We need a small wheeled robot for our university lab that smells its way to a solvent leak. Students will use it in the sensing course and for plume-tracking projects. It should notice ethanol from about 100 to 3,000 ppm, tell whether the smell is stronger on its left or right, drive that way and make a noise at the source. For a usable difference the two sniffing points must be at least 70 mm apart. It also has to see an obstacle straight ahead, anywhere from 15 to 60 cm away. Vapour sensing is slow, so cruise between 0.1 and 0.2 m/s. It must turn on the spot, and it runs on indoor tiles with joints that step up to 2 mm.

Each robot lives in a locker bay 200 mm long, 160 mm wide and 140 mm high, wires included, and should weigh under 650 g so that a knock off a low bench isn't a disaster. The drive supply is 6 V from ordinary shop cells. It should last a 45-minute class, and students must be able to change the cells without tools. One switch has to kill everything. Leave the workings in plain sight, because half the point is that students can follow them.

We'll build about five a year in our own lab workshop. That's one technician with small bench machines, plus students who can solder, and there's no money for moulds or press tools. Keep it cheap: buy what's in the catalogues and make only what isn't.

## Design

**What the floor and the locker ask for**

I take 520 g as the working mass, so the weight is 5.1 N. The hardest load case is a 2 mm tile step. The other limits are the locker bay, slow travel and turning on the spot.

**1. Two driven wheels and a trailing caster**
- Running the two wheels at different speeds steers the robot, and running them in opposition turns it on the spot.
- A steered front wheel would need its own actuator as well.
- The drive wheels are bought 51 x 30 mm model wheels on a 106 mm track, so the width is 106 + 30 = 136 mm.
- The caster is a bought 19 x 8 mm tail wheel with 16 mm of trail.
- With the centre of mass about 30 mm ahead of the axle (estimated), the trailing caster carries 5.1 x 30 / 76.5 = 2.0 N.
- At a 2 mm step the caster needs a push of 2.0 x 5.83 / 7.5 = 1.6 N, or 0.02 N m at each drive wheel.

**2. Noses on clipped corners**
- The deck's front corners are clipped 25 x 25 mm. Each carries a vapour sensor looking out at 45 degrees, with the faces 85 mm apart.
- Both sensors on a straight front edge would look the same way, which weakens the left-right difference.
- The middle of the front edge is left for the infrared rangefinder.
- The sensors are Figaro TGS 822, rated 50 to 5,000 ppm of ethanol. The rangefinder is a Sharp GP2D12, good for 10 to 80 cm.

**3. A flat deck that takes flush screws**
- The deck is 129 x 100 x 3 mm aluminium 6061-T6, about 100 g.
- A 1.5 mm deck would halve that, but a flush M3 countersink is (6.72 - 3.4) / 2 = 1.66 mm deep and would break through.
- The tyres reach 51 mm above the floor and the deck's underside is at 57.5 mm. A 21 mm pine spacer hangs the gearbox low enough for that 6.5 mm gap. In aluminium the same block would weigh 166 g instead of about 31 g.

**4. Motors behind the axle, turned through a crown**
- Two size 130 motors laid end to end across the robot take 2 x (25 + 9 + 3) = 74 mm with shafts and terminals. The tyres leave 76 mm, which is too little for two 2 mm side walls.
- So the motors lie side by side behind the axle, and a 9-tooth pinion drives a 31-tooth crown. The price is length at the rear.
- The mesh depth depends on where the printed frame puts the crown and the motor. The middle wall places the crown and a rib places the motor. Both faces look the same way, so a fat print moves both alike. A foam pad squeezed 0.6 mm holds each motor on the rib.

**5. 203 to 1 from one repeated pair**
- A 12,000 rpm motor needs 31/9 x (36/13)^4 = 202.6:1. That gives 59 rpm and 0.16 m/s.
- Three spur stages in place of four would need 51-tooth wheels, about 26 mm across, in a case 23 mm high. Four stages keep the case low and repeat one pinion and one tooth form.
- The clusters run loose, alternately on the output shaft and on an idler 12.25 mm ahead.
- Rated wheel torque is 0.0007 x 202.6 x 0.59 = 0.084 N m, against the 0.02 N m needed. With the current chopped at 1 A the limit is 0.18 N m.
- Even with all the weight on the drive wheels, the tyres slip at 2.55 N x 0.8 x 25.5 mm = 0.052 N m. On the floor they slip before the motors stall.
- At 0.18 N m the final mesh carries 0.18 / 0.009 = 20 N. The final gear is therefore 3.2 mm wide, and the other wheels are 2 mm.
- Wheels and crowns are acetal, pinions and hubs brass, and shafts free-cutting steel.

**6. Two supplies, one switch**
- Four AA cells give the 6 V for the motors, the heaters and the rangefinder. The heaters alone draw 2 x 0.66 / 5 = 0.26 A.
- The logic has its own 9 V block, so motor surges on tired cells cannot reset it. That costs 48 g.
- A two-pole toggle breaks both supplies.
- The motors run from a 3.3 V step-down rail through a dual bridge. A booster and regulator make 5 V for the heaters, the rangefinder and a piezo buzzer.

**7. Cells that come out by hand**
- The cell holder lies open side down in a printed PETG clip with two sprung arms, and the driver board rides on its back.
- To change cells, draw three keyed plugs and lift the pack off.
- The 9 V block is held by thin hook-and-loop.

**8. Wires in the open**
- Single-core leads arch between the boards, where a student can trace them. Leads that go down through the deck pass nylon grommets.
- The grounds meet at one star on the sensor board.

**How each family is made**
- Deck: laser cut, then drilled and countersunk in a jig.
- Sensor plates: sawn from one aluminium angle, mitred and drilled.
- Spacer: cut from planed batten, drilled and painted.
- Gearbox frame, shells, pack clip and caster bracket: printed in PETG. The shaft and bush seats are reamed, because a printed hole is not true enough for a gear centre.
- Spur gears and pinions: turned blanks, hobbed on their bores.
- Crowns: turned cups, with teeth cut by a 60 degree pointed cutter.
- Bushes, hubs and collars: turned brass.
- Output shafts: 3 mm hexagon bar, turned round where the loose gears run. Idler shafts: turned, then ground.
- Caster: bent music wire.
- Boards: etched, drilled and soldered by hand.
- Bought: motors, wheels, sensors, switch, holder, cells, plugs, standoffs and fasteners.

**Order of assembly**
1. Fit the grommets and the switch to the deck, then the three plates, the rangefinder and the vapour sensors.
2. Fit the standoffs, the caster and the pack clip. The clip must precede the spacer, which covers its screws.
3. Press the wheels and crowns on their pinions, the final gears on their hubs and the pinions on the motors. Lock each hub on its output shaft with the set screw.
4. Lay each shell on its outside, stand both shafts in it and stack the gears and motor. Press the middle bushes into the frame and screw each half on.
5. Bolt the gearbox and spacer under the deck with two M3 x 30 bolts.
6. Push the wheels on with the far shaft backed, since the two shafts bear end to end.
7. Fit the sensor and controller boards and the 9 V block, and wire them.
8. Tape and solder the driver board to the cell holder, put in the cells, snap in the pack, push in the plugs, check the rails and record clean-air readings.

**Check against the brief**
- Ethanol 100 to 3,000 ppm: met by the sensor's rating; each robot still needs a clean-air baseline.
- Sniffing points 70 mm apart: met, 85 mm.
- Stronger on the left or right: not shown. Two sensors of one type differ in sensitivity, which a clean-air baseline doesn't correct, so each pair has to be compared in the same known ethanol levels.
- Finding the source and sounding there: missed. The sensors, the drive and the buzzer are in place, and the behaviour is to be tested with the students' software. But the brushed motors spark, and close above spilt ethanol the vapour can reach its lower flammable limit, about 33,000 ppm. The robot needs a cut-off that stops the motors at 3,000 ppm whatever the software does, and the model doesn't have one. Still to be worked out are the circuit from both sensors to the motors' supply and the level at which each sensor trips it. I hold the release until the cut-off is built and tested for the sensors' lag and for vapour lying below them, which may cost approach speed; until then, keep the robot away from spilt solvent.
- Obstacles 15 to 60 cm: met by the rangefinder's rating. It is unreliable closer than 10 cm.
- Speed 0.1 to 0.2 m/s: met, 0.16 m/s unloaded and about 0.13 m/s at rated torque.
- Turning on the spot: met; each wheel has its own motor, driven either way, and the caster sweeps 16 + 9.5 = 25.5 mm round its stem, with 69.5 mm to the gearbox.
- 2 mm steps: torque is ample, but the caster step needs a tyre friction of 1.6 / 3.1 = 0.5. To be tested on dusty tiles; if the tyres slip, the caster needs a larger wheel.
- Locker bay 200 x 160 x 140 mm: met, about 176 x 136 x 118 mm over the wires.
- Under 650 g: met on the 520 g estimate; to be weighed. Surviving a knock off a low bench still needs a drop test with all cells in place.
- 6 V from shop cells: met.
- 45 minutes: the pack should give about 0.8 A, so 0.6 Ah. To be tested.
- Cell change without tools: met.
- One switch: met.
- Workings in sight: met; boards and leads lie open, and the gears show through the case's front windows and from below.
- Five a year without moulds or press tools: met, but the laser cutting, hobbing and centreless grinding may have to be hired if the workshop's small machines can't do them. So building it all in the lab stays open until the lab says which of the three it can do.
- Cheap: not costed; the bought parts, workshop hours and any hired work have to be priced.

**Trade-offs I accept, and one fault to mend**
- The open gears need grease and collect dust.
- There are no encoders, so the robot cannot measure how far it has gone.
- The controller board overhangs the 9 V block with 1.05 mm to spare. The joints there are clipped and covered with film.
- The pack clip's screws can be reached only with the gearbox off.
- The motor leads loop out unprotected at the rear. This one I can't leave so: they meet a wall first in reverse, and a guard or a tighter run has to be added to the model.

design.py (build123d, millimetres) builds the pieces and their assembly, and ends with product, the parts list, where each made piece names the folder of its shop programs. Its other words: bodies: what moves as one, the first standing still; joins: how the copies of a body hold; joints: a tree, each at 0 in the pose drawn; couples: gears, screws, belts and cables; rolls: how it runs on the floor; cables: drawn only; order: each copy with the way it comes from, and how far; show: about six seconds of the product at work; along: threaded on before the wire is fixed; yearly: how many are made in a year; spec: the ratings, loads, sizes and flows of such a product; drives: what moves each axis. Part 1 of 3:

FILE: design.py
"""Odor sniffing robot: two geared drive wheels, a wire caster, two vapour sensors and a rangefinder on an aluminium deck.

The robot faces -y, its left is +x, and the deck's front edge is y = 0. Of a pair of copies, -1 is the left one.
"""
from functools import cache
from math import acos, copysign, cos, degrees, pi, radians, sin, sqrt, tan

from build123d import *


SIDES = (1, -1)
UP = (Align.CENTER, Align.CENTER, Align.MIN)
DOWN = (Align.CENTER, Align.CENTER, Align.MAX)
PRESS, PRINT_PRESS = 0.06, 0.04  # interference of metal in acetal, and in the printed pieces
PLAY = 0.05  # running clearance, taken off the shaft
END_PLAY, PRINT_PLAY = 0.1, 0.3  # between machined faces, and what a printed face gets on top of that
LEAD_IN, MOUTH = 0.3, 0.2  # chamfers on shaft ends, and on bores
M3_CLEAR, M25_CLEAR, SET_SCREW_D = 3.4, 2.9, 2
FLAT_HEAD_D, FLAT_HEAD_PROUD = 6.72, 0.3  # ISO 10642 M3; the plate screws stand a little proud
NUT_H, WASHER_T = 2.4, 0.5

# Deck
DECK_W, DECK_L, DECK_T, DECK_CLIP = 100, 129, 3, 25
DECK_TOP = 60.5
DECK_UNDER = DECK_TOP - DECK_T
WIRE_HOLES = {"range": (-1, 9, 4), "battery": (16, 21, 4), "sensors": (-11, 36, 4), "switch": (16, 59, 6)}  # x, y, bore
GROMMET_WALL, GROMMET_LIP, GROMMET_LIP_T, GROMMET_ROOM = 0.5, 1.5, 1.5, 7.5

# Sensor plates, cut from one aluminium angle
ANGLE_H, ANGLE_FLANGE, ANGLE_T, MITRE = 20, 15, 1.5, 22.5
FRONT_PLATE_L, FRONT_SCREW_X, FRONT_SCREW_Y = 51, 19, 8.5
CORNER_PLATE_L, CORNER_START, CORNER_PROUD = 33, 1.3, 0.8
CORNER_SCREWS, CORNER_SCREW_IN = (18.5, 28), 9.8  # along the plate, and in from its face

# Vapour sensor, Figaro TGS 822
SENSOR_D, SENSOR_CAP_H, SENSOR_BODY_H, SENSOR_H = 17, 9, 10, 16.5
SENSOR_GAUZE_D, SENSOR_PIN_CIRCLE, SENSOR_PIN_D = 10.2, 9.5, 1
SENSOR_PINS = {1: 45, 2: 0, 3: -45, 4: -135, 5: 180, 6: 135}  # 2 and 5 are the heater
SENSOR_Z, SENSOR_ALONG, SENSOR_PROUD, SENSOR_HOLE = 47, 18.7, 4.2, 17.25  # the hole is eased to suit a cap over 17.2

# Rangefinder, Sharp GP2D12
RANGE_W, RANGE_H, RANGE_BACK, RANGE_DEPTH, RANGE_NOSE_H = 29.5, 13, 7.2, 13.5, 7.4
RANGE_HOLES, RANGE_EAR_D, RANGE_EAR_T, RANGE_Z = 37, 7.5, 2, 49.5
RANGE_LENSES, RANGE_LENS_D, RANGE_PLUG_DROP = (-10.4, 9.6), 6, 14.5

# Drive train: module 0.5, 31/9 x (36/13)^4 = 202.6 to 1
AXLE_Y, AXLE_Z, TRACK = 113, 25.5, 106
MODULE, PRESSURE_ANGLE, SHIFT, BACKLASH, MOTOR_BACKLASH = 0.5, 20, 0.3, 0.04, 0.02
MOTOR_TEETH, CROWN_TEETH, PINION_TEETH, WHEEL_TEETH = 9, 31, 13, 36
CENTRES = MODULE * (PINION_TEETH + WHEEL_TEETH) / 2
IDLER_Y = AXLE_Y - CENTRES
SEAT_L, GEAR_BORE, PINION_L, SHAFT_D = 2.4, 5, 8.5, 3
WHEEL_W, FINAL_W, FINAL_RECESS_D = 2, 3.2, 8.4
CROWN_D, CROWN_RECESS_D, CROWN_H, CROWN_GROOVE_ANGLE = 18, 16, 3.8, 60
CROWN_GROOVE = [(7.6, 1.37), (8.4, 1.25), (9.4, 1.6)]  # radius, depth of a tooth gap
MOTOR_PINION_L = 5
CASE_MIDDLE, BUSH_D, BUSH_L, BUSH_FLANGE_D, BUSH_FLANGE_T = 4, 5, 1.9, 7, 0.6
BUSH_FACE = CASE_MIDDLE / 2 + BUSH_FLANGE_T
CROWN_X, FIRST_X = BUSH_FACE + PLAY, 6.6
STEP = PINION_L + END_PLAY
STAGES = [(AXLE_Y, CROWN_X), (IDLER_Y, FIRST_X), (AXLE_Y, CROWN_X + STEP), (IDLER_Y, FIRST_X + STEP)]  # shaft, inner face
FINAL_X, IDLER_END = CROWN_X + 2 * STEP, FIRST_X + 2 * STEP + PRINT_PLAY
HUB_COLLAR_D, HUB_COLLAR_W, HUB_JOURNAL_L = 9, 3, 3.3
HEX_AF, SHAFT_START, SHAFT_END, IDLER_TIP, IDLER_PIVOT_D = 3, 0.1, 50, 27, 2
BARBS, BARB_D, BARB_W = (2, 5.5), 2.7, 1.5  # ring grooves, from the shaft's tip, into which the wheel's hub sets
EYELET_D, EYELET_FLANGE_D, EYELET_FLANGE_T = 7, 9, 0.6
IDLER_SPACER_D = 4.5

# Motor, size 130
MOTOR_D, MOTOR_FLATS, MOTOR_L, MOTOR_CAP_L, MOTOR_BOSS_D, MOTOR_BOSS_H = 20.1, 15.1, 25, 5, 6.1, 1.6
MOTOR_SHAFT_D, MOTOR_KNURL_D, MOTOR_SHAFT_L, MOTOR_TAB_AT, MOTOR_TAB_L = 2, 2.02, 9, 6.6, 3
MOTOR_RIB, MOTOR_RIB_TOP = 1.6, 6.5  # each can's inner flat is pressed on this rib
MOTOR_X, MOTOR_FACE = (MOTOR_RIB + MOTOR_FLATS) / 2, 16  # the face lies behind the axle
MOTOR_PAD, MOTOR_PAD_SQUEEZE = (10, 12, 2), 0.6

# Gearbox case, measured from the middle of the axle
CASE_FRONT, CASE_BOTTOM, CASE_TOP, CASE_NOSE_TOP, CASE_NOSE_END = -23, -12, 11, 6.5, -13
CASE_INSIDE, CASE_WALL, CASE_SEAM, CASE_REAR = 25.6, 2, 12.5, 12.5
CASE_OUTSIDE = CASE_INSIDE + CASE_WALL
WINDOW_X, WINDOW_Z = (5, 18.5), (-6.5, 4.5)
NOSE_T, NOSE_BOTTOM, BAR_D, BAR_COLLAR_L = 2, -8.2, 5, 2.5
POST_D, POST_END, POST_PILOT, POST_CLEAR, POST_PILOT_DEPTH = 5.5, 23, 1.75, 2.4, 7
POSTS = [(CASE_FRONT + POST_D / 2, CASE_BOTTOM + POST_D / 2), (MOTOR_FACE - POST_D / 2, CASE_BOTTOM + POST_D / 2), (MOTOR_FACE - POST_D / 2, CASE_TOP - POST_D / 2)]
CRADLE_L, CRADLE_X, CRADLE_LIP, CRADLE_PLAY, TAIL_H, TAIL_HOOK, MOTOR_SLOT = 15, 19.4, 1.2, 0.2, 5.5, 2, MOTOR_BOSS_D + 0.2
CRADLE_FLAT = MOTOR_X + MOTOR_FLATS / 2 + MOTOR_PAD[2] - MOTOR_PAD_SQUEEZE
EAR_X, EAR_Y, EAR_L, EAR_W, EAR_T, EAR_RIB, EAR_RIB_H = 31.5, -5, 8, 11, 2.4, 1.6, 4
SPACER_W, SPACER_L, SPACER_FRONT = 73, 40, 89.5
SPACER_H = DECK_UNDER - AXLE_Z - CASE_TOP

# Drive wheel, bought with its tyre
TYRE_R, TYRE_W, TYRE_SHOULDER_R, TYRE_CARCASS_R, TYRE_RING_R, TYRE_WALL = 25.5, 30, 22.8, 23.2, 16.5, 3
LUGS, LUG_W, LUG_SWEEP, LUG_FOOT_R = 20, 2.3, 9, 18.4
RIM_D, RIM_SEAT_D, RIM_W, RIM_FLANGE = 24.2, 21, 28, 1.5
RIM_DISH_D, RIM_DISH_DEPTH, RIM_DISH_CONE, RIM_DISH_STEP, RIM_NUBS = 17.3, 5, 2, 0.4, (85, 180)
RIM_BOSS_D, RIM_BOSS_L, RIM_HEX_GRIP = 8, 2, 0.02
RIM_SOCKET = SHAFT_END - (TRACK - RIM_W) / 2 + RIM_BOSS_L

# Caster
CASTER_Y, CASTER_TRAIL, CASTER_R, CASTER_W, CASTER_CRANK = 20.5, 16, 9.5, 8, 7.6
WIRE_D, WIRE_BORE, WIRE_BEND_R = 1.6, 1.7, 2.4
WIRE_PATH = [(0, 0, 57), (0, 0, 36.5), (0, 7, 24), (-CASTER_CRANK, 8.5, 18), (-CASTER_CRANK, CASTER_TRAIL, CASTER_R), (9.2, CASTER_TRAIL, CASTER_R)]
CASTER_HUB_D, CASTER_WAIST_D, CASTER_FLANGE_T, CASTER_BOSS_D, CASTER_HUB_L = 9.8, 8, 1, 5.5, 8.8
COLLAR_D, COLLAR_L, COLLAR_SCREW_D, AXLE_WASHER_T = 5, 4.2, 1.6, 0.3
STEM_COLLAR_D = 6
STEM_BUSH_D, STEM_BUSH_L, STEM_FLANGE_D, STEM_FLANGE_T = 4, 6.6, 5.5, 0.8
STEM_BOSS_L = STEM_BUSH_L - PRINT_PLAY  # both collars run on the bush
BRACKET_W, BRACKET_GAP, BRACKET_H, BRACKET_NOSE, BRACKET_L, BRACKET_T = 10, 7, 11.7, 4, 34, 2.5
BRACKET_SCREWS = (11, 29)  # behind the stem

# Supplies and switch
BLOCK_W, BLOCK_H, BLOCK_L, BLOCK_SNAPS, BLOCK_SNAP_H = 26.2, 16.8, 44.2, 12.7, 2.8  # IEC 6LR61
BLOCK_X, BLOCK_FRONT = 40, 16
BLOCK_PAD, BLOCK_PAD_T, BLOCK_PAD_AT = (18, 25), 0.85, (39, 45)  # ultra-thin hook-and-loop, mated
BLOCK_Z = DECK_TOP + BLOCK_PAD_T + BLOCK_H / 2
SNAP_T, SNAP_NECK_W, SNAP_NECK_TOP = 3.4, 6.8, 12.2
CELL_D, CELL_L, CELL_PITCH = 14.3, 50.3, 15  # IEC LR6
HOLDER_W, HOLDER_L, HOLDER_H, HOLDER_END, HOLDER_WALL, HOLDER_CORNER = 58, 64, 16.3, 2.5, 1.7, 8
HOLDER_X, HOLDER_Y, HOLDER_LIFT, CELL_Z = 4, 107.2, 3.5, 7.2
HOLDER_Z = DECK_TOP + HOLDER_LIFT
CLIP_T, CLIP_L, CLIP_ARM_W, CLIP_BARB, CLIP_LEAD_IN = 2, 44, 14, 0.8, 3  # the clip that the pack snaps into; its arms stand just proud of the holder
CLIP_REST_W, CLIP_NOTCH = 2.4, 9
CLIP_BOLTS = [(HOLDER_X, HOLDER_Y + s * CELL_PITCH) for s in SIDES]  # their nuts lie between the cells
HOLDER_INSIDE, HOLDER_SLOT = HOLDER_W / 2 - HOLDER_END, (-17.5, -14.2)
CELL_ROWS = [(k - 1.5) * CELL_PITCH for k in range(4)]
SWITCH_X, SWITCH_Y, SWITCH_HOLE, SWITCH_TILT, SWITCH_PIVOT, SWITCH_LEVER_L, SWITCH_WASHER_T = 44, 64.8, 5.2, 12, 4.5, 11, 0.4
SWITCH_TURN = 65  # it throws aslant, not at the battery, so that a fingertip gets behind the lever at both ends
SWITCH_CASE, SWITCH_POLES, SWITCH_PITCH, SWITCH_PIN_L = (9, 8, 7.7), 4.6, 2.54, 4.5

# Boards: each has its origin at its front right corner, underside
BOARD_T, BOARD_HOLE, GRID = 1.6, 3.2, 2.54
STANDOFF_L, STANDOFF_AF = 20, 5.5
CONTROLLER_AT, CONTROLLER_SIZE = (3, 18, DECK_TOP + STANDOFF_L), (34, 53)
CONTROLLER_HOLES = [(4.3, 4.3), (29.7, 48.7)]
CONTROLLER_PARTS = {"U1": (19.5, 32.2, 90), "U2": (20.4, 20, 90), "U3": (17, 5.5, 0), "U4": (25, 5.5, 0), "D1": (10.4, 8.2, 90), "D2": (31, 8.2, 90),
                    "Y1": (23.6, 43.6, 90), "C1": (30, 41.4, 90), "C2": (30.2, 12.6, 0), "J1": (4.5, 31, 270)}  # x, y, angle
CONTROLLER_PADS = {"IN1": (18.6, 40), "IN2": (18.6, 43.6), "IN3": (16, 47.4), "IN4": (12.6, 49), "9V": (9, 43), "GND": (4.5, 39.5)}
CONTROLLER_PINS = {"U1": (3 * GRID, GRID, 2, 9), "U2": (3 * GRID, GRID, 2, 8), "J1": (2, 0, 4, 1), "Y1": (2.5, 0, 3, 1),
                   **dict.fromkeys(("U3", "U4"), (GRID / 2, 0, 3, 1)), **dict.fromkeys(("D1", "D2", "C1", "C2"), (GRID, 0, 2, 1))}  # pitch and count, along x and y
JOINT_H, JOINT_TAIL = 1.1, 2.6  # of a soldered joint under a board; above the battery the tails are clipped down to the joint
GUARD_X, GUARD_Y, GUARD_T, GUARD_TAB = (21, 34), (0.3, 44), 0.2, 3  # insulating film under those joints
SENSOR_BOARD_AT, SENSOR_BOARD_SIZE = (-43, 17, DECK_TOP + STANDOFF_L), (43.5, 50)
SENSOR_BOARD_HOLES = [(39, 4.5), (39, 45.5), (4.5, 45.5)]
GRID_ORIGIN = (1.43, 2.14)
DRIVER_GAP = 1.7
DRIVER_AT, DRIVER_SIZE = (-22, 83.5, HOLDER_Z + HOLDER_H + DRIVER_GAP), (52, 50)
DRIVER_PARTS = {"U1": (28, 28, 0), "BZ1": (43.2, 9.9, 0), "C1": (42.8, 30.6, 0), "J1": (9, 43.4, 180), "J2": (27, 11.5, 0), "J3": (10, 9, 90)}
SUPPLY_WAYS, COMMAND_WAYS = ["GND", "5V", "SW2", "SW1"], ["IN3", "IN4", "IN2", "IN1"]  # from pin 1
HOLDER_PINS = {"PACK+": (49.5, 39.5), "PACK-": (49.5, 46.5)}
HOLDER_PIN_D, HOLDER_PIN_HOLE = 1, 1.15
DRIVER_TAPES = [(46, 2.4), (17, 2.4), (6, 38)]
PLUG_OUT = 2  # how far a JST plug stands out of its socket
PH_SIDE, XH_SIDE = (2, 9.9, 6.25, 1.35, 4.8), (2.5, 12.4, 9.2, 2.3, 6.1)  # JST four ways, side entry: pitch, width, front and back from the pins, height
PH_TOP = (2, 9.9, 2.8, 1.7, 6)  # and top entry
SOCKET_H, CHIP_Z, CHIP_T = 4.3, 5.2, 3.3
LEAD_D, TAIL_D, THIN_D = 1.5, 1.2, 1


def grid(column, row):
    """A hole of the sensor board's 0.1 inch grid."""
    return GRID_ORIGIN[0] + column * GRID, GRID_ORIGIN[1] + row * GRID


SENSOR_BOARD_PADS = {"L+": grid(3, 1), "L out": grid(13, 0), "L-": grid(10, 4), "R+": grid(4, 10), "R out": grid(13, 5), "R-": grid(4, 7), "R- twin": grid(1, 13),
                     "star": grid(7, 8), "star twin": grid(11, 17), "LEFT": grid(10, 6), "RIGHT": grid(9, 9), "RANGE": grid(8, 11), "AGND": grid(10, 13),
                     "5V": grid(8, 17), "GND": grid(6, 17), "logic GND": grid(14, 15), "IR out": grid(5, 12), "IR+": grid(6, 14), "IR-": grid(3, 12)}
FROM_BELOW = ("IR out", "IR+", "IR-", "logic GND")


# ---------------------------------------------------------------- places
def facing(origin, z_dir, x_dir=None):
    return Plane(origin, x_dir=x_dir, z_dir=z_dir).location


def upside_down(x, y, z):
    return Location((x, y, z), (180, 0, 0))


def corner_place(side):
    """A corner plate's frame: origin at the top of its face's inner end, x along the face to the robot's left, y inward."""
    return Location((side * (DECK_W / 2 - DECK_CLIP), 0, DECK_UNDER), (0, 0, side * 45)) * Location((side * CORNER_START, -CORNER_PROUD, 0))


def sensor_place(side):
    """Origin in the middle of the sensor's face, z outward."""
    return corner_place(side) * Location((side * SENSOR_ALONG, -SENSOR_PROUD, SENSOR_Z - DECK_UNDER), (90, 0, 0))


def spot(place, x=0, y=0, z=0):
    return tuple((place * Location((x, y, z))).position)


def on_shaft(side, y, x):
    """z runs outward along a gearbox shaft, and a gear's first tooth points forward."""
    return facing((side * x, y, AXLE_Z), (side, 0, 0), (0, -1, 0))


def motor_place(side):
    return facing((side * MOTOR_X, AXLE_Y + MOTOR_FACE, AXLE_Z), (0, -1, 0), (0, 0, 1))


def on_board(board_at, x, y, angle=0, top=True):
    return Location((board_at[0] + x, board_at[1] + y, board_at[2] + BOARD_T * top), (0, 0, angle))


def on_caster_axle(x):
    return facing((x, CASTER_Y + CASTER_TRAIL, CASTER_R), (1, 0, 0), (0, -cos(radians(35)), -sin(radians(35))))


def on_stem(z):
    return Location((0, CASTER_Y, z), (0, 0, -90))


def switch_place():
    """Origin on the bush's axis, at the underside of the deck; switched off, the lever leans toward +y."""
    return Location((SWITCH_X, SWITCH_Y, DECK_UNDER), (0, 0, SWITCH_TURN))


def lever_place():
    return switch_place() * Location((0, 0, SWITCH_PIVOT), (-SWITCH_TILT, 0, 0))


PLATE_SCREWS = [(s * FRONT_SCREW_X, FRONT_SCREW_Y) for s in SIDES] + [spot(corner_place(s), s * along, CORNER_SCREW_IN)[:2] for s in SIDES for along in CORNER_SCREWS]
STANDOFFS = [spot(on_board(at, *hole))[:2] for at, holes in ((CONTROLLER_AT, CONTROLLER_HOLES), (SENSOR_BOARD_AT, SENSOR_BOARD_HOLES)) for hole in holes]
GEARBOX_BOLTS = [(s * EAR_X, AXLE_Y + EAR_Y) for s in SIDES]
BRACKET_BOLTS = [(0, CASTER_Y + y) for y in BRACKET_SCREWS]
HAND_JOINTS = [CONTROLLER_PADS[name] for name in COMMAND_WAYS] + [spot(Location((x, y), angle) * pin)[:2] for ref, (x, y, angle) in CONTROLLER_PARTS.items()
                                                                 for pin in GridLocations(*CONTROLLER_PINS[ref]).local_locations]
SOLDER = {  # the board, and the places under it
    "Solder tail": ("Controller board-1", [(x, y) for x, y in HAND_JOINTS if x < GUARD_X[0] - 1]),
    "Clipped joint": ("Controller board-1", [(x, y) for x, y in HAND_JOINTS if x >= GUARD_X[0] - 1]),
    "Solder drop": ("Sensor board-1", [at for name, at in SENSOR_BOARD_PADS.items() if name not in FROM_BELOW]),
}
DECK_OUTLINE = [(DECK_W / 2 - DECK_CLIP, 0), (DECK_W / 2, DECK_CLIP), (DECK_W / 2, DECK_L), (-DECK_W / 2, DECK_L), (-DECK_W / 2, DECK_CLIP), (DECK_CLIP - DECK_W / 2, 0)]


def turned(*corners):
    """A half section through (radius, z) corners, to revolve about z."""
    with BuildSketch(Plane.XZ) as section:
        Polygon(*corners, align=None)
    return section.sketch


def drill_point(d):
    return d / 2 / tan(radians(118 / 2))


def spigot(d, tip, root):
    """The (radius, z) corners of a round end, from its lead-in to its shoulder."""
    return [(d / 2 - LEAD_IN, tip), (d / 2, tip + copysign(LEAD_IN, root - tip)), (d / 2, root)]


def block(x, y, z, mode=Mode.ADD):
    """A box between two values on each axis."""
    with Locations((sum(x) / 2, sum(y) / 2, sum(z) / 2)):
        Box(abs(x[1] - x[0]), abs(y[1] - y[0]), abs(z[1] - z[0]), mode=mode)


def mouth(d, place):
    """The lead-in of a hole, on a face that looks along the place's z."""
    with Locations(place):
        CounterSinkHole(d / 2, d / 2 + MOUTH, 2 * MOUTH, 90)


def bore(d, below=None, above=None):
    """A through hole on the z axis, with a lead-in on the face below, the face above, or both."""
    Hole(d / 2)
    if below is not None:
        mouth(d, upside_down(0, 0, below))
    if above is not None:
        mouth(d, Location((0, 0, above)))


# ---------------------------------------------------------------- chassis
def make_deck():
    with BuildPart() as deck:
        with BuildSketch():
            Polygon(*DECK_OUTLINE, align=None)
            for holes, d in ((GEARBOX_BOLTS, M3_CLEAR), (BRACKET_BOLTS, M25_CLEAR), ([(SWITCH_X, SWITCH_Y)], SWITCH_HOLE)):
                with Locations(*holes):
                    Circle(d / 2, mode=Mode.SUBTRACT)
        extrude(amount=DECK_T)
        with Locations(*[(x, y, DECK_T) for x, y in PLATE_SCREWS]):
            CounterSinkHole(M3_CLEAR / 2, FLAT_HEAD_D / 2 - FLAT_HEAD_PROUD, counter_sink_angle=90)
        with Locations(*[upside_down(x, y, 0) for x, y in STANDOFFS + CLIP_BOLTS]):  # flush under the deck
            CounterSinkHole(M3_CLEAR / 2, FLAT_HEAD_D / 2, counter_sink_angle=90)
        for x, y, d in WIRE_HOLES.values():
            with Locations((x, y)):
                Hole(d / 2 + GROMMET_WALL + PLAY)
    return deck.part


def make_grommet(d):
    """A nylon bush with a rounded bore, glued in from below so that the deck's top stays flat."""
    outside, lip = d / 2 + GROMMET_WALL, d / 2 + GROMMET_LIP
    with BuildPart() as grommet:
        revolve(turned((d / 2, -GROMMET_LIP_T), (lip, -GROMMET_LIP_T), (lip, 0), (outside, 0), (outside, DECK_T), (d / 2, DECK_T)), Axis.Z)
        fillet(grommet.edges().filter_by(GeomType.CIRCLE).group_by(Edge.radius)[0], 0.4)
    return grommet.part


def angle_stock(start, end, mitre_start, mitre_end):
    """A length of angle along x, its face on y = 0 and its flange under z = 0, with mitred ends."""
    back = ANGLE_FLANGE * tan(radians(MITRE))
    with BuildPart() as angle:
        with BuildSketch():
            Polygon((start, 0), (end, 0), (end - back * mitre_end, ANGLE_FLANGE), (start + back * mitre_start, ANGLE_FLANGE), align=None)
        extrude(amount=-ANGLE_H)
        block((start, end), (ANGLE_T, ANGLE_FLANGE), (-ANGLE_H, -ANGLE_T), Mode.SUBTRACT)
    return angle.part


def make_front_plate():
    with BuildPart() as plate:
        add(angle_stock(-FRONT_PLATE_L / 2, FRONT_PLATE_L / 2, True, True))
        with Locations(*[(s * FRONT_SCREW_X, FRONT_SCREW_Y) for s in SIDES]):
            Hole(M3_CLEAR / 2, ANGLE_T)
        with Locations(WIRE_HOLES["range"][:2]):
            Hole(GROMMET_ROOM / 2, ANGLE_T)
        with Locations(*[Location((s * RANGE_HOLES / 2, 0, RANGE_Z - DECK_UNDER), (90, 0, 0)) for s in SIDES]):
            Hole(M3_CLEAR / 2, ANGLE_T)
    return plate.part


def make_left_plate():
    with BuildPart() as plate:
        add(angle_stock(0, CORNER_PLATE_L, True, False))
        with Locations(*[(along, CORNER_SCREW_IN) for along in CORNER_SCREWS]):
            Hole(M3_CLEAR / 2, ANGLE_T)
        with Locations(Location((SENSOR_ALONG, 0, SENSOR_Z - DECK_UNDER), (90, 0, 0))):
            Hole(SENSOR_HOLE / 2, ANGLE_T)
    return plate.part


def make_right_plate():
    return mirror(make_left_plate(), Plane.YZ)


def make_pack_clip():
    """The cell holder's end walls stand on four rests with lead-ins, and two sprung arms snap over its back; origin under its middle."""
    side, top, end = HOLDER_L / 2 + 0.2, HOLDER_LIFT + HOLDER_H + 0.15, HOLDER_W / 2
    bend, barb, lip = side - CLIP_L / 2, HOLDER_L / 2 - CLIP_BARB, HOLDER_INSIDE - PRINT_PLAY
    knee, tip = CLIP_T + bend, top + CLIP_LEAD_IN
    with BuildPart() as clip:
        with BuildSketch(Plane.YZ):
            with BuildLine():
                outside = JernArc((CLIP_L / 2, 0), (1, 0), knee, 90)
                inside = JernArc((CLIP_L / 2, CLIP_T), (1, 0), bend, 90)
                Polyline(inside @ 1, (side, top - side + barb), (barb, top), (barb, top + 0.4), (side + 0.6, tip), (side + CLIP_T, tip), outside @ 1)  # it lets go at 45 degrees
                Line(inside @ 0, outside @ 0)
            make_face()
            mirror(about=Plane.YZ)
        extrude(amount=CLIP_ARM_W / 2, both=True)
        Box(HOLDER_W, CLIP_L, CLIP_T, align=UP)
        with BuildSketch(*[Plane.XZ.offset(s * CELL_PITCH) for s in SIDES]):
            Polygon((end, CLIP_T), (end, HOLDER_LIFT), (lip, HOLDER_LIFT), (lip, HOLDER_LIFT + 0.6), (lip - CLIP_LEAD_IN, HOLDER_LIFT + 0.6 + CLIP_LEAD_IN), (lip - CLIP_LEAD_IN - 1, HOLDER_LIFT + 0.6 + CLIP_LEAD_IN),
                    (lip - CLIP_LEAD_IN - 1, CLIP_T), align=None)
            mirror(about=Plane.YZ)
        extrude(amount=CLIP_REST_W / 2, both=True)
        with Locations((GEARBOX_BOLTS[0][0] - HOLDER_X, GEARBOX_BOLTS[0][1] - HOLDER_Y)):  # room for the gearbox's nut
            Box(CLIP_NOTCH, CLIP_NOTCH, CLIP_T, align=UP, mode=Mode.SUBTRACT)
        with Locations(*[(x - HOLDER_X, y - HOLDER_Y) for x, y in CLIP_BOLTS]):
            Hole(M3_CLEAR / 2)
    return clip.part


def make_spacer():
    with BuildPart() as spacer:
        Box(SPACER_W, SPACER_L, SPACER_H, align=(Align.CENTER, Align.MIN, Align.MIN))
        with Locations(*[(x, y - SPACER_FRONT, SPACER_H) for x, y in GEARBOX_BOLTS]):
            Hole(M3_CLEAR / 2)
    return spacer.part


# ---------------------------------------------------------------- gearbox
def tip_radius(teeth, shift):
    return MODULE * (teeth / 2 + 1 + shift)


def gear_outline(teeth, shift, backlash=BACKLASH):
    """Involute teeth, the first one on +x."""
    alpha, pitch = radians(PRESSURE_ANGLE), MODULE * teeth / 2
    base, tip, root = pitch * cos(alpha), tip_radius(teeth, shift), pitch - MODULE * (1.25 - shift)
    involute = lambda a: tan(a) - a
    half = lambda r: (MODULE * (pi / 2 + 2 * shift * tan(alpha)) - backlash) / (2 * pitch) + involute(alpha) - involute(acos(min(base / r, 1)))
    at = lambda r, a: (r * cos(a), r * sin(a))
    foot = max(base, root)
    edges = []
    for k in range(teeth):
        middle, gap = 2 * pi * k / teeth, pi / teeth
        for way in (-1, 1):
            edges.append(Edge.make_three_point_arc(*[at(r, middle + way * half(r)) for r in (foot, (foot + tip) / 2, tip)]))
            if foot > root:
                edges.append(Edge.make_line(at(root, middle + way * half(root)), at(foot, middle + way * half(foot))))
        edges.append(Edge.make_three_point_arc(*[at(tip, middle + way * half(tip)) for way in (-1, 0, 1)]))
        edges.append(Edge.make_three_point_arc(at(root, middle + half(root)), at(root, middle + gap), at(root, middle + 2 * gap - half(root))))
    return Face(Wire(edges))


def make_motor_pinion():
    with BuildPart() as pinion:
        extrude(gear_outline(MOTOR_TEETH, SHIFT, MOTOR_BACKLASH), MOTOR_PINION_L, dir=(0, 0, 1))
        bore(MOTOR_SHAFT_D, below=0)
    return pinion.part


GEAR_SEAT = spigot(GEAR_BORE + PRESS, 0, SEAT_L)


def make_cluster_pinion():
    """Runs loose on its shaft, and carries a wheel or the crown on its knurled seat."""
    with BuildPart() as pinion:
        revolve(turned((0, 0), *GEAR_SEAT, (0, SEAT_L)), Axis.Z)
        extrude(Pos(0, 0, SEAT_L) * gear_outline(PINION_TEETH, SHIFT), PINION_L - SEAT_L, dir=(0, 0, 1))
        bore(SHAFT_D, 0, PINION_L)
    return pinion.part


def make_cluster_wheel():
    with BuildPart() as wheel:
        extrude(gear_outline(WHEEL_TEETH, -SHIFT), WHEEL_W, dir=(0, 0, 1))
        bore(GEAR_BORE, above=WHEEL_W)
    return wheel.part


def make_final_gear():
    """Wider than its seat, for the stall torque: the rim overhangs the second cluster's pinion."""
    with BuildPart() as gear:
        extrude(gear_outline(WHEEL_TEETH, -SHIFT), FINAL_W, dir=(0, 0, 1))
        Cylinder(FINAL_RECESS_D / 2, FINAL_W - SEAT_L, align=UP, mode=Mode.SUBTRACT)
        bore(GEAR_BORE, above=FINAL_W)
    return gear.part


def make_crown():
    """A face gear with barrelled teeth: they are thickest at radius 8.4, where they have the motor pinion's base pitch, so their ends never touch."""
    slope = tan(radians(CROWN_GROOVE_ANGLE / 2))
    with BuildPart() as gap:
        for radius, depth in CROWN_GROOVE:
            with BuildSketch(Plane.YZ.offset(radius)):
                Polygon((0, CROWN_H - depth), (depth * slope, CROWN_H), (-depth * slope, CROWN_H), align=None)
        loft(ruled=True)
    with BuildPart() as crown:
        revolve(turned((GEAR_BORE / 2, 0), (CROWN_D / 2, 0), (CROWN_D / 2, CROWN_H), (CROWN_RECESS_D / 2, CROWN_H), (CROWN_RECESS_D / 2, SEAT_L), (GEAR_BORE / 2, SEAT_L)), Axis.Z)
        mouth(GEAR_BORE, Location((0, 0, SEAT_L)))
        with PolarLocations(0, CROWN_TEETH, start_angle=180 / CROWN_TEETH):
            add(gap.part, mode=Mode.SUBTRACT)
    return crown.part


HUB_L = SEAT_L + HUB_COLLAR_W + HUB_JOURNAL_L
HUB_SCREW_AT, HUB_HEX = SEAT_L + HUB_COLLAR_W / 2, HEX_AF + PLAY
HUB_JOURNAL = spigot(GEAR_BORE - PLAY, HUB_L, HUB_L - HUB_JOURNAL_L)


def make_gear_hub():
    """Knurled seat of the final gear, set-screw collar and outer journal; the hexagon shaft passes through."""
    collar = HUB_COLLAR_D / 2
    with BuildPart() as hub:
        revolve(turned((0, 0), *GEAR_SEAT, (collar, SEAT_L), (collar, SEAT_L + HUB_COLLAR_W), *HUB_JOURNAL[::-1], (0, HUB_L)), Axis.Z)
        with BuildSketch():
            RegularPolygon(HUB_HEX / 2, 6, major_radius=False)
        extrude(amount=HUB_L, mode=Mode.SUBTRACT)
        mouth(HUB_HEX, upside_down(0, 0, 0))
        with Locations(Location((0, 0, HUB_SCREW_AT), (90, 0, 0))):
            Cylinder(SET_SCREW_D / 2, collar, align=UP, mode=Mode.SUBTRACT)
    return hub.part


SHAFT_L = SHAFT_END - SHAFT_START
SHAFT_JOURNAL = spigot(SHAFT_D - PLAY, 0, FINAL_X - SHAFT_START)
SHAFT_POINT = [(1.2, SHAFT_L), (2, SHAFT_L - 0.8)]


def make_output_shaft():
    """3 mm hexagon bar, turned round where the loose gears run."""
    with BuildPart() as shaft:
        with BuildSketch():
            RegularPolygon(HEX_AF / 2, 6, major_radius=False)
        extrude(amount=SHAFT_L)
        revolve(turned((0, 0), *SHAFT_JOURNAL, (2, SHAFT_JOURNAL[-1][1]), *SHAFT_POINT[::-1], (0, SHAFT_L)), Axis.Z, mode=Mode.INTERSECT)
        with BuildSketch(Plane.XZ):
            with Locations(*[(BARB_D / 2, SHAFT_L - at) for at in BARBS]):
                Rectangle(1, BARB_W, align=(Align.MIN, Align.MAX))
        revolve(axis=Axis.Z, mode=Mode.SUBTRACT)
    return shaft.part


IDLER_SHOULDER = IDLER_END - PRINT_PLAY
IDLER_PIVOT = [*spigot(IDLER_PIVOT_D - PLAY, IDLER_TIP, IDLER_SHOULDER), ((SHAFT_D - PLAY) / 2 - MOUTH, IDLER_SHOULDER), ((SHAFT_D - PLAY) / 2, IDLER_SHOULDER - MOUTH)]
IDLER_NOSE = spigot(SHAFT_D - PLAY, SHAFT_START, SHAFT_START + 2 * LEAD_IN)


def make_idler_shaft():
    """It stands in its shell while the gears are stacked; its shoulder and its twin keep it there."""
    with BuildPart() as shaft:
        revolve(turned((0, IDLER_TIP), *IDLER_PIVOT, *IDLER_NOSE[1::-1], (0, SHAFT_START)), Axis.Z)
    return shaft.part


IDLER_SPACER_L = FIRST_X - CASE_MIDDLE / 2 - END_PLAY


def make_idler_spacer():
    with BuildPart() as spacer:
        Cylinder(IDLER_SPACER_D / 2, IDLER_SPACER_L, align=UP)
        bore(SHAFT_D, below=0)
    return spacer.part


def flanged(d, length, flange_d, flange_t):
    """The outside of a knurled bush that is pressed into a printed piece, from its lead-in to the back of its flange."""
    return [*spigot(d + PRINT_PRESS, length, 0), (flange_d / 2, 0), (flange_d / 2, -flange_t)]


MIDDLE_BUSH = flanged(BUSH_D, BUSH_L, BUSH_FLANGE_D, BUSH_FLANGE_T)
EYELET = flanged(EYELET_D, CASE_WALL, EYELET_FLANGE_D, EYELET_FLANGE_T)


def make_middle_bush():
    """It carries an output shaft's inner end; its flange stops on the middle wall, and backs the crown."""
    with BuildPart() as bush:
        revolve(turned((0, BUSH_L), *MIDDLE_BUSH, (0, -BUSH_FLANGE_T)), Axis.Z)
        bore(SHAFT_D, -BUSH_FLANGE_T, BUSH_L)
    return bush.part


def make_eyelet():
    with BuildPart() as eyelet:
        revolve(turned((0, CASE_WALL), *EYELET, (0, -EYELET_FLANGE_T)), Axis.Z)
        bore(GEAR_BORE, above=CASE_WALL)
    return eyelet.part


def case_rails(x0, x1):
    """What runs across the case between two values of x: the nose with its window and round bar, and the rear wall with two screw posts."""
    nose = (CASE_FRONT, CASE_FRONT + NOSE_T)
    with BuildPart() as rails:
        block((x0, x1), nose, (NOSE_BOTTOM, CASE_NOSE_TOP))
        for s in SIDES:
            block([s * x for x in WINDOW_X], nose, WINDOW_Z, Mode.SUBTRACT)
        block((x0, x1), (CASE_REAR, MOTOR_FACE), (CASE_BOTTOM, CASE_TOP))
        with BuildSketch(Plane.YZ.offset(x0)):
            with Locations(*POSTS[1:]):
                Rectangle(POST_D, POST_D)
            chamfer(vertices().filter_by(lambda v: v.X < CASE_REAR and abs(v.Y) < CASE_TOP - 1), 2)
            with Locations(POSTS[0]):
                Circle(BAR_D / 2)
        extrude(amount=x1 - x0)
    return rails.part


def case_wall(x0, x1):
    """An upright wall that carries the shafts."""
    with BuildPart() as wall:
        with BuildSketch(Plane.YZ.offset(x0)):
            Polygon((CASE_FRONT, CASE_BOTTOM), (MOTOR_FACE, CASE_BOTTOM), (MOTOR_FACE, CASE_TOP), (CASE_NOSE_END, CASE_TOP), (CASE_NOSE_END, CASE_NOSE_TOP), (CASE_FRONT, CASE_NOSE_TOP), align=None)
            fillet(vertices().group_by(Axis.X)[0].sort_by(Axis.Y)[0], BAR_D / 2)
        extrude(amount=x1 - x0)
    return wall.part


def across(x, y, z, way=1):
    """A hole's place on a face that looks along x."""
    return Location((x, y, z), (0, way * 90, 0))


def make_gearbox_frame():
    """The middle wall places the crowns, and the rib the motors. Their faces look the same way, so a fat print moves both alike and the mesh keeps its depth."""
    behind = (MOTOR_FACE, MOTOR_FACE + CRADLE_L)
    with BuildPart() as frame:
        add(case_rails(-CASE_SEAM, CASE_SEAM))
        add(case_wall(-CASE_MIDDLE / 2, CASE_MIDDLE / 2))
        block((-CASE_SEAM, CASE_SEAM), behind, (CASE_BOTTOM, -MOTOR_D / 2 - 0.25))  # floor under the motors
        block((-MOTOR_RIB / 2, MOTOR_RIB / 2), behind, (CASE_BOTTOM, MOTOR_RIB_TOP))
        for y, d in ((0, BUSH_D), (-CENTRES, SHAFT_D)):
            with Locations(across(0, y, 0)):
                Hole(d / 2, CASE_MIDDLE)
            for s in SIDES:
                mouth(d, across(s * CASE_MIDDLE / 2, y, 0, s))
        with BuildSketch(Plane.XZ.offset(-MOTOR_FACE)):  # each motor's boss comes in from the side
            with GridLocations(2 * CASE_SEAM, 0, 2, 1):
                SlotCenterToCenter(2 * (CASE_SEAM - MOTOR_X + PRINT_PLAY), MOTOR_SLOT)
                Rectangle(MOTOR_SLOT / sqrt(2) + 2 * LEAD_IN, MOTOR_SLOT / sqrt(2) + 2 * LEAD_IN, rotation=45)
        extrude(amount=MOTOR_FACE - CASE_REAR, mode=Mode.SUBTRACT)
        with Locations(*[across(s * CASE_SEAM, y, z) for s in SIDES for y, z in POSTS]):
            Hole(POST_PILOT / 2, POST_PILOT_DEPTH)
    return frame.part


@cache
def make_left_shell():
    """Side wall with the mounting ear, and the cradle and clip for a motor, which a foam pad presses on the frame's rib."""
    flat, lip = CRADLE_FLAT, CASE_TOP - CRADLE_LIP
    facet = (MOTOR_D / 2 + CRADLE_PLAY) * sqrt(2) + MOTOR_X  # x + z on the 45 degree faces beside the can
    tail, cradle_end = MOTOR_FACE + MOTOR_L + CRADLE_PLAY, MOTOR_FACE + CRADLE_L
    boss = CASE_INSIDE - IDLER_END
    with BuildPart() as shell:
        add(case_rails(CASE_SEAM, CASE_OUTSIDE))
        add(case_wall(CASE_INSIDE, CASE_OUTSIDE))
        with Locations(across(POST_END, *POSTS[0])):  # the bar ends in a collar under the screw's head
            Cylinder(POST_D / 2, BAR_COLLAR_L, align=DOWN)
        block((POST_END, CASE_INSIDE), (CASE_REAR - 2, CASE_REAR), (CASE_BOTTOM, CASE_TOP))
        with Locations(*[(POST_END, y, z) for y, z in POSTS]):  # room for the screw heads
            Box(POST_D, POST_D, POST_D, align=(Align.MIN, Align.CENTER, Align.CENTER), mode=Mode.SUBTRACT)
        with BuildSketch(Plane.XZ.offset(-MOTOR_FACE)):
            Polygon((CASE_SEAM, CASE_BOTTOM), (CRADLE_X, CASE_BOTTOM), (CRADLE_X, CASE_TOP - 3), (CRADLE_X - 3, CASE_TOP), (CASE_SEAM, CASE_TOP),
                    (CASE_SEAM, lip), (facet - lip, lip), (flat, facet - flat), (flat, flat - facet), (CASE_SEAM, CASE_SEAM - facet), align=None)
        extrude(amount=-CRADLE_L)
        with BuildSketch(Plane.YZ.offset(flat)):
            Polygon((cradle_end, CASE_BOTTOM), (cradle_end - CASE_BOTTOM - TAIL_H / 2, -TAIL_H / 2), (tail + TAIL_HOOK, -TAIL_H / 2), (tail + TAIL_HOOK, TAIL_H / 2), (cradle_end, TAIL_H / 2), align=None)
        extrude(amount=CRADLE_X - flat)
        block((CASE_SEAM, flat), (tail, tail + TAIL_HOOK), (-TAIL_H / 2, TAIL_H / 2))
        with BuildSketch(Plane.XY.offset(CASE_TOP)):
            with Locations((EAR_X, EAR_Y)):
                Rectangle(EAR_L, EAR_W)
                fillet(vertices().group_by(Axis.X)[-1], 1.5)
                Circle(M3_CLEAR / 2, mode=Mode.SUBTRACT)
        extrude(amount=-EAR_T)
        with BuildSketch(*[Plane.XZ.offset(s * (EAR_W - EAR_RIB) / 2 - EAR_Y) for s in SIDES]):
            Polygon((CASE_OUTSIDE, CASE_TOP - EAR_T), (CASE_OUTSIDE, CASE_TOP - EAR_T - EAR_RIB_H), (CASE_OUTSIDE + EAR_L - 1.5, CASE_TOP - EAR_T), align=None)
        extrude(amount=EAR_RIB / 2, both=True)
        with Locations(Location((CASE_INSIDE, -CENTRES, 0), (0, -90, 0))):  # keeps the idler's gears in line
            Cone(2.5 + boss, 2.5, boss, align=UP)
        with Locations(across(CASE_INSIDE, 0, 0)):
            Hole(EYELET_D / 2, CASE_WALL)
        with Locations(across(CASE_INSIDE, -CENTRES, 0)):
            Hole(IDLER_PIVOT_D / 2, CASE_WALL)
        with Locations(*[across(CASE_SEAM, y, z) for y, z in POSTS]):
            Hole(POST_CLEAR / 2, POST_END - CASE_SEAM)
        mouth(EYELET_D, across(CASE_OUTSIDE, 0, 0))
        mouth(IDLER_PIVOT_D, across(IDLER_END, -CENTRES, 0, -1))
    return shell.part


def make_right_shell():
    return mirror(make_left_shell(), Plane.YZ)


def motor_outline(d, z):
    with BuildSketch(Plane.XY.offset(z)) as outline:
        Circle(d / 2)
        Rectangle(d + 1, MOTOR_FLATS + d - MOTOR_D, mode=Mode.INTERSECT)
    return outline.sketch


def make_motor_can():
    with BuildPart() as can:
        extrude(motor_outline(MOTOR_D, 0), MOTOR_CAP_L - MOTOR_L)
        fillet(can.faces().sort_by(Axis.Z)[-1].edges(), 0.9)
        Cylinder(MOTOR_BOSS_D / 2, MOTOR_BOSS_H, align=UP)
        Hole(MOTOR_SHAFT_D / 2 + 0.02)
    return can.part


def make_motor_cap():
    with BuildPart() as cap:
        extrude(motor_outline(MOTOR_D - 0.4, MOTOR_CAP_L - MOTOR_L), -MOTOR_CAP_L)
        with Locations((0, 0, -MOTOR_L)):
            Cylinder(MOTOR_BOSS_D / 2, MOTOR_BOSS_H, align=DOWN)
        Hole(MOTOR_SHAFT_D / 2 + 0.02, 2 * MOTOR_L)
    return cap.part


def make_motor_tabs():
    with BuildPart() as tabs:
        with Locations(*[(s * MOTOR_TAB_AT, 0, -MOTOR_L) for s in SIDES]):
            Box(0.4, 2, MOTOR_TAB_L, align=DOWN)
    return tabs.part


def make_motor_shaft():
    with BuildPart() as shaft:
        with Locations((0, 0, MOTOR_SHAFT_L)):
            Cylinder(MOTOR_SHAFT_D / 2, MOTOR_SHAFT_L + MOTOR_L + MOTOR_BOSS_H, align=DOWN)
        chamfer(shaft.edges().filter_by(GeomType.CIRCLE), MOUTH)
        with Locations((0, 0, MOTOR_SHAFT_L - MOUTH)):  # knurled for the pinion
            Cylinder(MOTOR_KNURL_D / 2, MOTOR_PINION_L - MOUTH, align=DOWN)
    return shaft.part


def make_motor_capacitor():
    """Lies across the motor's terminals."""
    with BuildPart() as capacitor:
        with Locations((0, 0, -MOTOR_L - MOTOR_TAB_L + 0.3)):
            Cylinder(0.25, 2 * MOTOR_TAB_AT - 0.4, rotation=(0, 90, 0))
            Cylinder(0.9, 3.8, rotation=(0, 90, 0))
    return capacitor.part


# ---------------------------------------------------------------- drive wheels, bought
def make_wheel_hub():
    seat, half, dish = RIM_SEAT_D / 2, RIM_W / 2, RIM_DISH_D / 2
    floor, inner = half - RIM_DISH_DEPTH, -half - RIM_BOSS_L
    with BuildPart() as hub:
        revolve(turned((0, inner), (RIM_BOSS_D / 2, inner), (RIM_BOSS_D / 2, -half), (RIM_D / 2, -half), (RIM_D / 2, RIM_FLANGE - half), (seat, RIM_FLANGE - half),
                       (seat, half - RIM_FLANGE), (RIM_D / 2, half - RIM_FLANGE), (RIM_D / 2, half), (dish + RIM_DISH_STEP, half), (dish + RIM_DISH_STEP, half - RIM_DISH_STEP),
                       (dish, half - RIM_DISH_STEP), (dish, floor), (0, floor - RIM_DISH_CONE)), Axis.Z)
        with Locations((0, 0, floor - RIM_DISH_CONE)):  # pip
            Sphere(0.7)
        with Locations(*[Rotation(0, 0, angle) * Location((RIM_D / 2, 0, half)) for angle in RIM_NUBS]):
            Box(0.5, 2, 0.6, align=DOWN)
        with BuildSketch(Plane.XY.offset(inner)):  # seat for the 3 mm hexagon shaft
            RegularPolygon((HEX_AF - RIM_HEX_GRIP) / 2, 6, major_radius=False)
        extrude(amount=RIM_SOCKET, mode=Mode.SUBTRACT)
        mouth(HEX_AF, upside_down(0, 0, inner))
    return hub.part


def tyre_section(wall):
    """The carcass from the axis outward, or with a wall the air inside it."""
    side, bead, crown = TYRE_W / 2 - wall, RIM_W / 2 - RIM_FLANGE - wall, TYRE_CARCASS_R - wall
    shoulder = (crown - 1.3, side - 4 + wall / 2)
    with BuildSketch(Plane.XZ) as section:
        with BuildLine():
            Polyline((0, 0), (0, bead), (RIM_D / 2 + 0.1, bead), (TYRE_RING_R, side - 0.5), (TYRE_RING_R, side), (LUG_FOOT_R - wall / 2, side))
            RadiusArc((LUG_FOOT_R - wall / 2, side), shoulder, 6 - wall)
            TangentArc((crown, 0), shoulder, tangent=(0, 1))
            Line((crown, 0), (0, 0))
        make_face()
        mirror(about=Plane.XZ)
    return section.sketch


def tyre_lug():
    """One bar of the chevron tread, from the middle to the shoulder, where it spreads into the side wall."""
    half, sweep = TYRE_W / 2, degrees(LUG_SWEEP / TYRE_R)
    with BuildPart() as lug:
        with BuildSketch(Plane.YZ.offset(TYRE_RING_R + 1)):
            with BuildLine():
                rear = ThreePointArc((-LUG_SWEEP - LUG_W / 2, -0.6), (-0.38 * LUG_SWEEP - LUG_W / 2, 0.55 * half), (-LUG_W / 2, half))
                front = ThreePointArc((-LUG_SWEEP + LUG_W / 2 + 0.5, -0.6), (-0.38 * LUG_SWEEP + LUG_W / 2 + 0.3, 0.55 * half), (LUG_W / 2, half))
                Line(rear @ 0, front @ 0)
                Line(rear @ 1, front @ 1)
            make_face()
        extrude(amount=TYRE_R - TYRE_RING_R)
        with BuildSketch(Plane.XY.offset(half)):
            Polygon((LUG_FOOT_R - 0.8, -2.6), (LUG_FOOT_R, -2.7), (LUG_FOOT_R + 1.8, -0.9), (LUG_FOOT_R + 1.8, 0.9), (LUG_FOOT_R, 2.7), (LUG_FOOT_R - 0.8, 2.6), align=None)
        extrude(amount=-3)
        with BuildSketch(Plane.XZ):
            with BuildLine():
                tread = ThreePointArc((TYRE_SHOULDER_R, -half), (TYRE_R, 0), (TYRE_SHOULDER_R, half))
                Polyline(tread @ 1, (0, half), (0, -half), tread @ 0)
            make_face()
        revolve(axis=Axis.Z, mode=Mode.INTERSECT)
    return lug.part.rotate(Axis.Z, sweep)


def make_tyre():
    lug = tyre_lug()
    with BuildPart() as tyre:
        revolve(tyre_section(0), Axis.Z)
        with PolarLocations(0, LUGS):
            add(lug)
        with PolarLocations(0, LUGS, start_angle=180 / LUGS):
            add(lug.mirror(Plane.XY))
        revolve(tyre_section(TYRE_WALL), Axis.Z, mode=Mode.SUBTRACT)
        Hole(RIM_SEAT_D / 2)
    return tyre.part


# ---------------------------------------------------------------- caster
def make_caster_bracket():
    """Two gussets carry the stem's boss under the deck; origin on the stem, at the deck."""
    with BuildPart() as bracket:
        with BuildSketch(Plane.YZ):
            Polygon((-BRACKET_NOSE, 0), (-BRACKET_NOSE, -BRACKET_H), (BRACKET_NOSE, -BRACKET_H), (BRACKET_L - 4, -BRACKET_T), (BRACKET_L, -BRACKET_T), (BRACKET_L, 0), align=None)
        extrude(amount=BRACKET_W / 2, both=True)
        gap = (-BRACKET_GAP / 2, BRACKET_GAP / 2)
        block(gap, (-BRACKET_NOSE, BRACKET_NOSE), (STEM_BOSS_L - BRACKET_H, 0), Mode.SUBTRACT)  # room for the upper collar
        block(gap, (BRACKET_NOSE + 2, BRACKET_L), (-BRACKET_H, -BRACKET_T), Mode.SUBTRACT)
        bore(STEM_BUSH_D, below=-BRACKET_H)
        with Locations(*[(0, y) for y in BRACKET_SCREWS]):
            Hole(M25_CLEAR / 2)
    return bracket.part


STEM_BUSH = flanged(STEM_BUSH_D, STEM_BUSH_L, STEM_FLANGE_D, STEM_FLANGE_T)


def make_stem_bush():
    with BuildPart() as bush:
        revolve(turned((0, STEM_BUSH_L), *STEM_BUSH, (0, -STEM_FLANGE_T)), Axis.Z)
        bore(WIRE_BORE, -STEM_FLANGE_T, STEM_BUSH_L)
    return bush.part

def make_caster_wire():
    with BuildPart() as wire:
        with BuildLine():
            FilletPolyline(*WIRE_PATH, radius=WIRE_BEND_R)
        with BuildSketch(Plane.XY.offset(WIRE_PATH[0][2])):
            Circle(WIRE_D / 2)
        sweep()
    return wire.part


def set_collar(d, screw_d):
    with BuildPart() as collar:
        Cylinder(d / 2, COLLAR_L, align=UP)
        chamfer(collar.edges().filter_by(GeomType.CIRCLE), LEAD_IN)
        bore(WIRE_BORE, 0, COLLAR_L)
        with Locations(across(0, 0, COLLAR_L / 2)):
            Cylinder(screw_d / 2, d, align=UP, mode=Mode.SUBTRACT)
    return collar.part


def make_stem_collar():
    return set_collar(STEM_COLLAR_D, SET_SCREW_D)


def make_axle_collar():
    return set_collar(COLLAR_D, COLLAR_SCREW_D)


def make_caster_hub():
    half, inner = CASTER_W / 2, CASTER_W / 2 - CASTER_FLANGE_T
    side = [(CASTER_WAIST_D / 2, inner), (CASTER_HUB_D / 2, inner), (CASTER_HUB_D / 2, half), (CASTER_BOSS_D / 2, half), (CASTER_BOSS_D / 2, CASTER_HUB_L / 2), (0, CASTER_HUB_L / 2)]
    with BuildPart() as hub:
        revolve(turned(*side, *[(r, -z) for r, z in reversed(side)]), Axis.Z)
        bore(WIRE_BORE, -CASTER_HUB_L / 2, CASTER_HUB_L / 2)
    return hub.part


def make_caster_tyre():
    with BuildPart() as tyre:
        Cylinder(CASTER_R, CASTER_W)
        fillet(tyre.edges().filter_by(GeomType.CIRCLE), 1.8)
        Hole(CASTER_WAIST_D / 2)
        with Locations(*[(0, 0, s * (CASTER_W - CASTER_FLANGE_T) / 2) for s in SIDES]):
            Cylinder(CASTER_HUB_D / 2, CASTER_FLANGE_T, mode=Mode.SUBTRACT)
    return tyre.part


# ---------------------------------------------------------------- sensors, bought
def sensor_pins(z):
    return [(SENSOR_PIN_CIRCLE / 2 * cos(radians(a)), SENSOR_PIN_CIRCLE / 2 * sin(radians(a)), z) for a in SENSOR_PINS.values()]


def make_sensor_cap():
    """Nylon cap and base round the sensing chamber, with a vent at the back."""
    with BuildPart() as cap:
        Cylinder(SENSOR_D / 2, SENSOR_CAP_H, align=DOWN)
        fillet(cap.edges().sort_by(Axis.Z)[-1], 1.4)
        with Locations(*sensor_pins(-SENSOR_CAP_H)):
            Cylinder(1.3, SENSOR_BODY_H - SENSOR_CAP_H, align=DOWN)
        revolve(turned((0, 0), (SENSOR_GAUZE_D / 2, 0), (SENSOR_GAUZE_D / 2, -1.5), (6, -1.5), (6, -5), (3, -5), (2.6, -8), (1.7, -8), (1.7, -SENSOR_CAP_H), (0, -SENSOR_CAP_H)), Axis.Z, mode=Mode.SUBTRACT)
        with Locations(*sensor_pins(-4)):
            Cylinder(SENSOR_PIN_D / 2, SENSOR_H, align=DOWN, mode=Mode.SUBTRACT)
    return cap.part


def make_sensor_gauze():
    with BuildPart() as gauze:
        with Locations((0, 0, -0.2)):
            Cylinder(SENSOR_GAUZE_D / 2, 0.6, align=DOWN)
        for plane in (Plane.XZ, Plane.YZ):
            with BuildSketch(plane):
                with GridLocations(0.7, 0, 14, 1):
                    Polygon((-0.3, -0.2), (0, -0.27), (0.3, -0.2), align=None)
            extrude(amount=SENSOR_GAUZE_D, both=True, mode=Mode.SUBTRACT)
        with Locations((0, 0, -8)):
            Cylinder(1.7, 0.5, align=DOWN)
    return gauze.part


def make_sensor_pins():
    """Six pins, with the coated tube that hangs on its heater wire between pins 2 and 5."""
    with BuildPart() as pins:
        with Locations(*sensor_pins(-3)):
            Cylinder(SENSOR_PIN_D / 2, SENSOR_H - 3, align=DOWN)
        with Locations(across(0, 0, -3.5)):
            Cylinder(0.15, SENSOR_PIN_CIRCLE)
            Cylinder(0.7, 3.5)
    return pins.part


def make_rangefinder_case():
    """Origin in the middle of its back, which lies on the plate; it looks along -y."""
    half, nose = RANGE_W / 2, (-RANGE_NOSE_H / 2 - 0.4, RANGE_NOSE_H / 2 - 0.4)
    with BuildPart() as case:
        block((-half, half), (-RANGE_BACK, 0), (-RANGE_H / 2, RANGE_H / 2))
        block((-half, half), (-RANGE_DEPTH, -RANGE_BACK), nose)
        with BuildSketch(Plane.XZ):
            SlotCenterToCenter(RANGE_HOLES, RANGE_EAR_D)
            with GridLocations(RANGE_HOLES, 0, 2, 1):
                Circle(1.6, mode=Mode.SUBTRACT)
        extrude(amount=RANGE_EAR_T)
        block((-6.6, -2.6), (-RANGE_DEPTH, 2 - RANGE_DEPTH), nose, Mode.SUBTRACT)  # step between emitter and receiver
        block((-1.9, half - 1.3), (-RANGE_DEPTH, 1.5 - RANGE_DEPTH), (nose[0] + 0.6, nose[1] - 0.6), Mode.SUBTRACT)  # receiver's hood
        block((-5.2, 5.2), (-RANGE_BACK, 0), (-RANGE_H / 2, -5), Mode.SUBTRACT)  # way out for the connector
        with Locations(*[Location((x, -RANGE_DEPTH, -0.4), (90, 0, 0)) for x in RANGE_LENSES]):
            Hole(RANGE_LENS_D / 2, 3)
        with Locations(Location((-4.6, 2 - RANGE_DEPTH, 1.5), (90, 0, 0))):
            CounterBoreHole(0.4, 1.2, 0.4, 1)
    return case.part


def make_rangefinder_lenses():
    with BuildPart() as lenses:
        with Locations(*[Location((x, 3 - RANGE_DEPTH, -0.4), (90, 0, 0)) for x in RANGE_LENSES]):
            Sphere(RANGE_LENS_D / 2 - 0.1, arc_size1=0, align=UP)
    return lenses.part


def make_rangefinder_board():
    with BuildPart() as board:
        block((-5, 5), (-2.2, -1), (-11.7, -5))
        fillet(board.edges().filter_by(Axis.Y).group_by(Axis.Z)[0], 0.8)
    return board.part


def make_rangefinder_socket():
    """JST S3B-PH."""
    with BuildPart() as socket:
        block((-4, 4), (-7, -2.2), (-13, -5))
        block((-3.4, 3.4), (-6.4, -2.8), (-13, -8), Mode.SUBTRACT)
        block((-1, 1), (-7, -6.4), (-13, -9), Mode.SUBTRACT)  # keyway
    return socket.part


def make_rangefinder_plug():
    """JST PHR-3."""
    with BuildPart() as plug:
        block((-3.41, 3.41), (-6.4, -2.8), (-13, -8))
        with BuildSketch(Plane.XZ.offset(2.4)):
            Polygon((-3.4, -13), (-3.9, -14), (-3.9, -RANGE_PLUG_DROP), (3.9, -RANGE_PLUG_DROP), (3.9, -14), (3.4, -13), align=None)
        extrude(amount=4.4)
        for s in SIDES:  # notches beside the key
            block((s * 0.8, s * 2.9), (-6.8, -6.2), (-RANGE_PLUG_DROP, 0.4 - RANGE_PLUG_DROP), Mode.SUBTRACT)
        block((-0.8, 0.8), (-7, -6.4), (-RANGE_PLUG_DROP, -9.2))
    return plug.part


# ---------------------------------------------------------------- supplies and switch, bought
def make_battery():
    """9 V block; origin in the middle of its terminal end, z toward the snaps."""
    with BuildPart() as battery:
        with BuildSketch():
            RectangleRounded(BLOCK_W, BLOCK_H, 2.5)
        extrude(amount=-BLOCK_L)
        fillet(battery.edges().group_by(Axis.Z)[0] + battery.edges().group_by(Axis.Z)[-1], 0.6)
        block((BLOCK_W / 2 - 0.15, BLOCK_W / 2), (-0.15, 0.15), (-BLOCK_L, 0), Mode.SUBTRACT)  # seam of the jacket
        with BuildSketch(Plane.XY, Plane.XY.offset(-BLOCK_L)):  # its rims are rolled over the end plates
            RectangleRounded(BLOCK_W - 2, BLOCK_H - 2, 1.5)
            RectangleRounded(BLOCK_W - 2.8, BLOCK_H - 2.8, 1.1, mode=Mode.SUBTRACT)
        extrude(amount=0.4, both=True, mode=Mode.SUBTRACT)
        with Locations((-BLOCK_SNAPS / 2, 0)):
            Cylinder(2.9, BLOCK_SNAP_H - 0.4, align=UP)
        with BuildSketch():
            with Locations((BLOCK_SNAPS / 2, 0)):
                RegularPolygon(4.3, 6)
                Circle(2.88, mode=Mode.SUBTRACT)
        extrude(amount=BLOCK_SNAP_H - 0.4)
    return battery.part
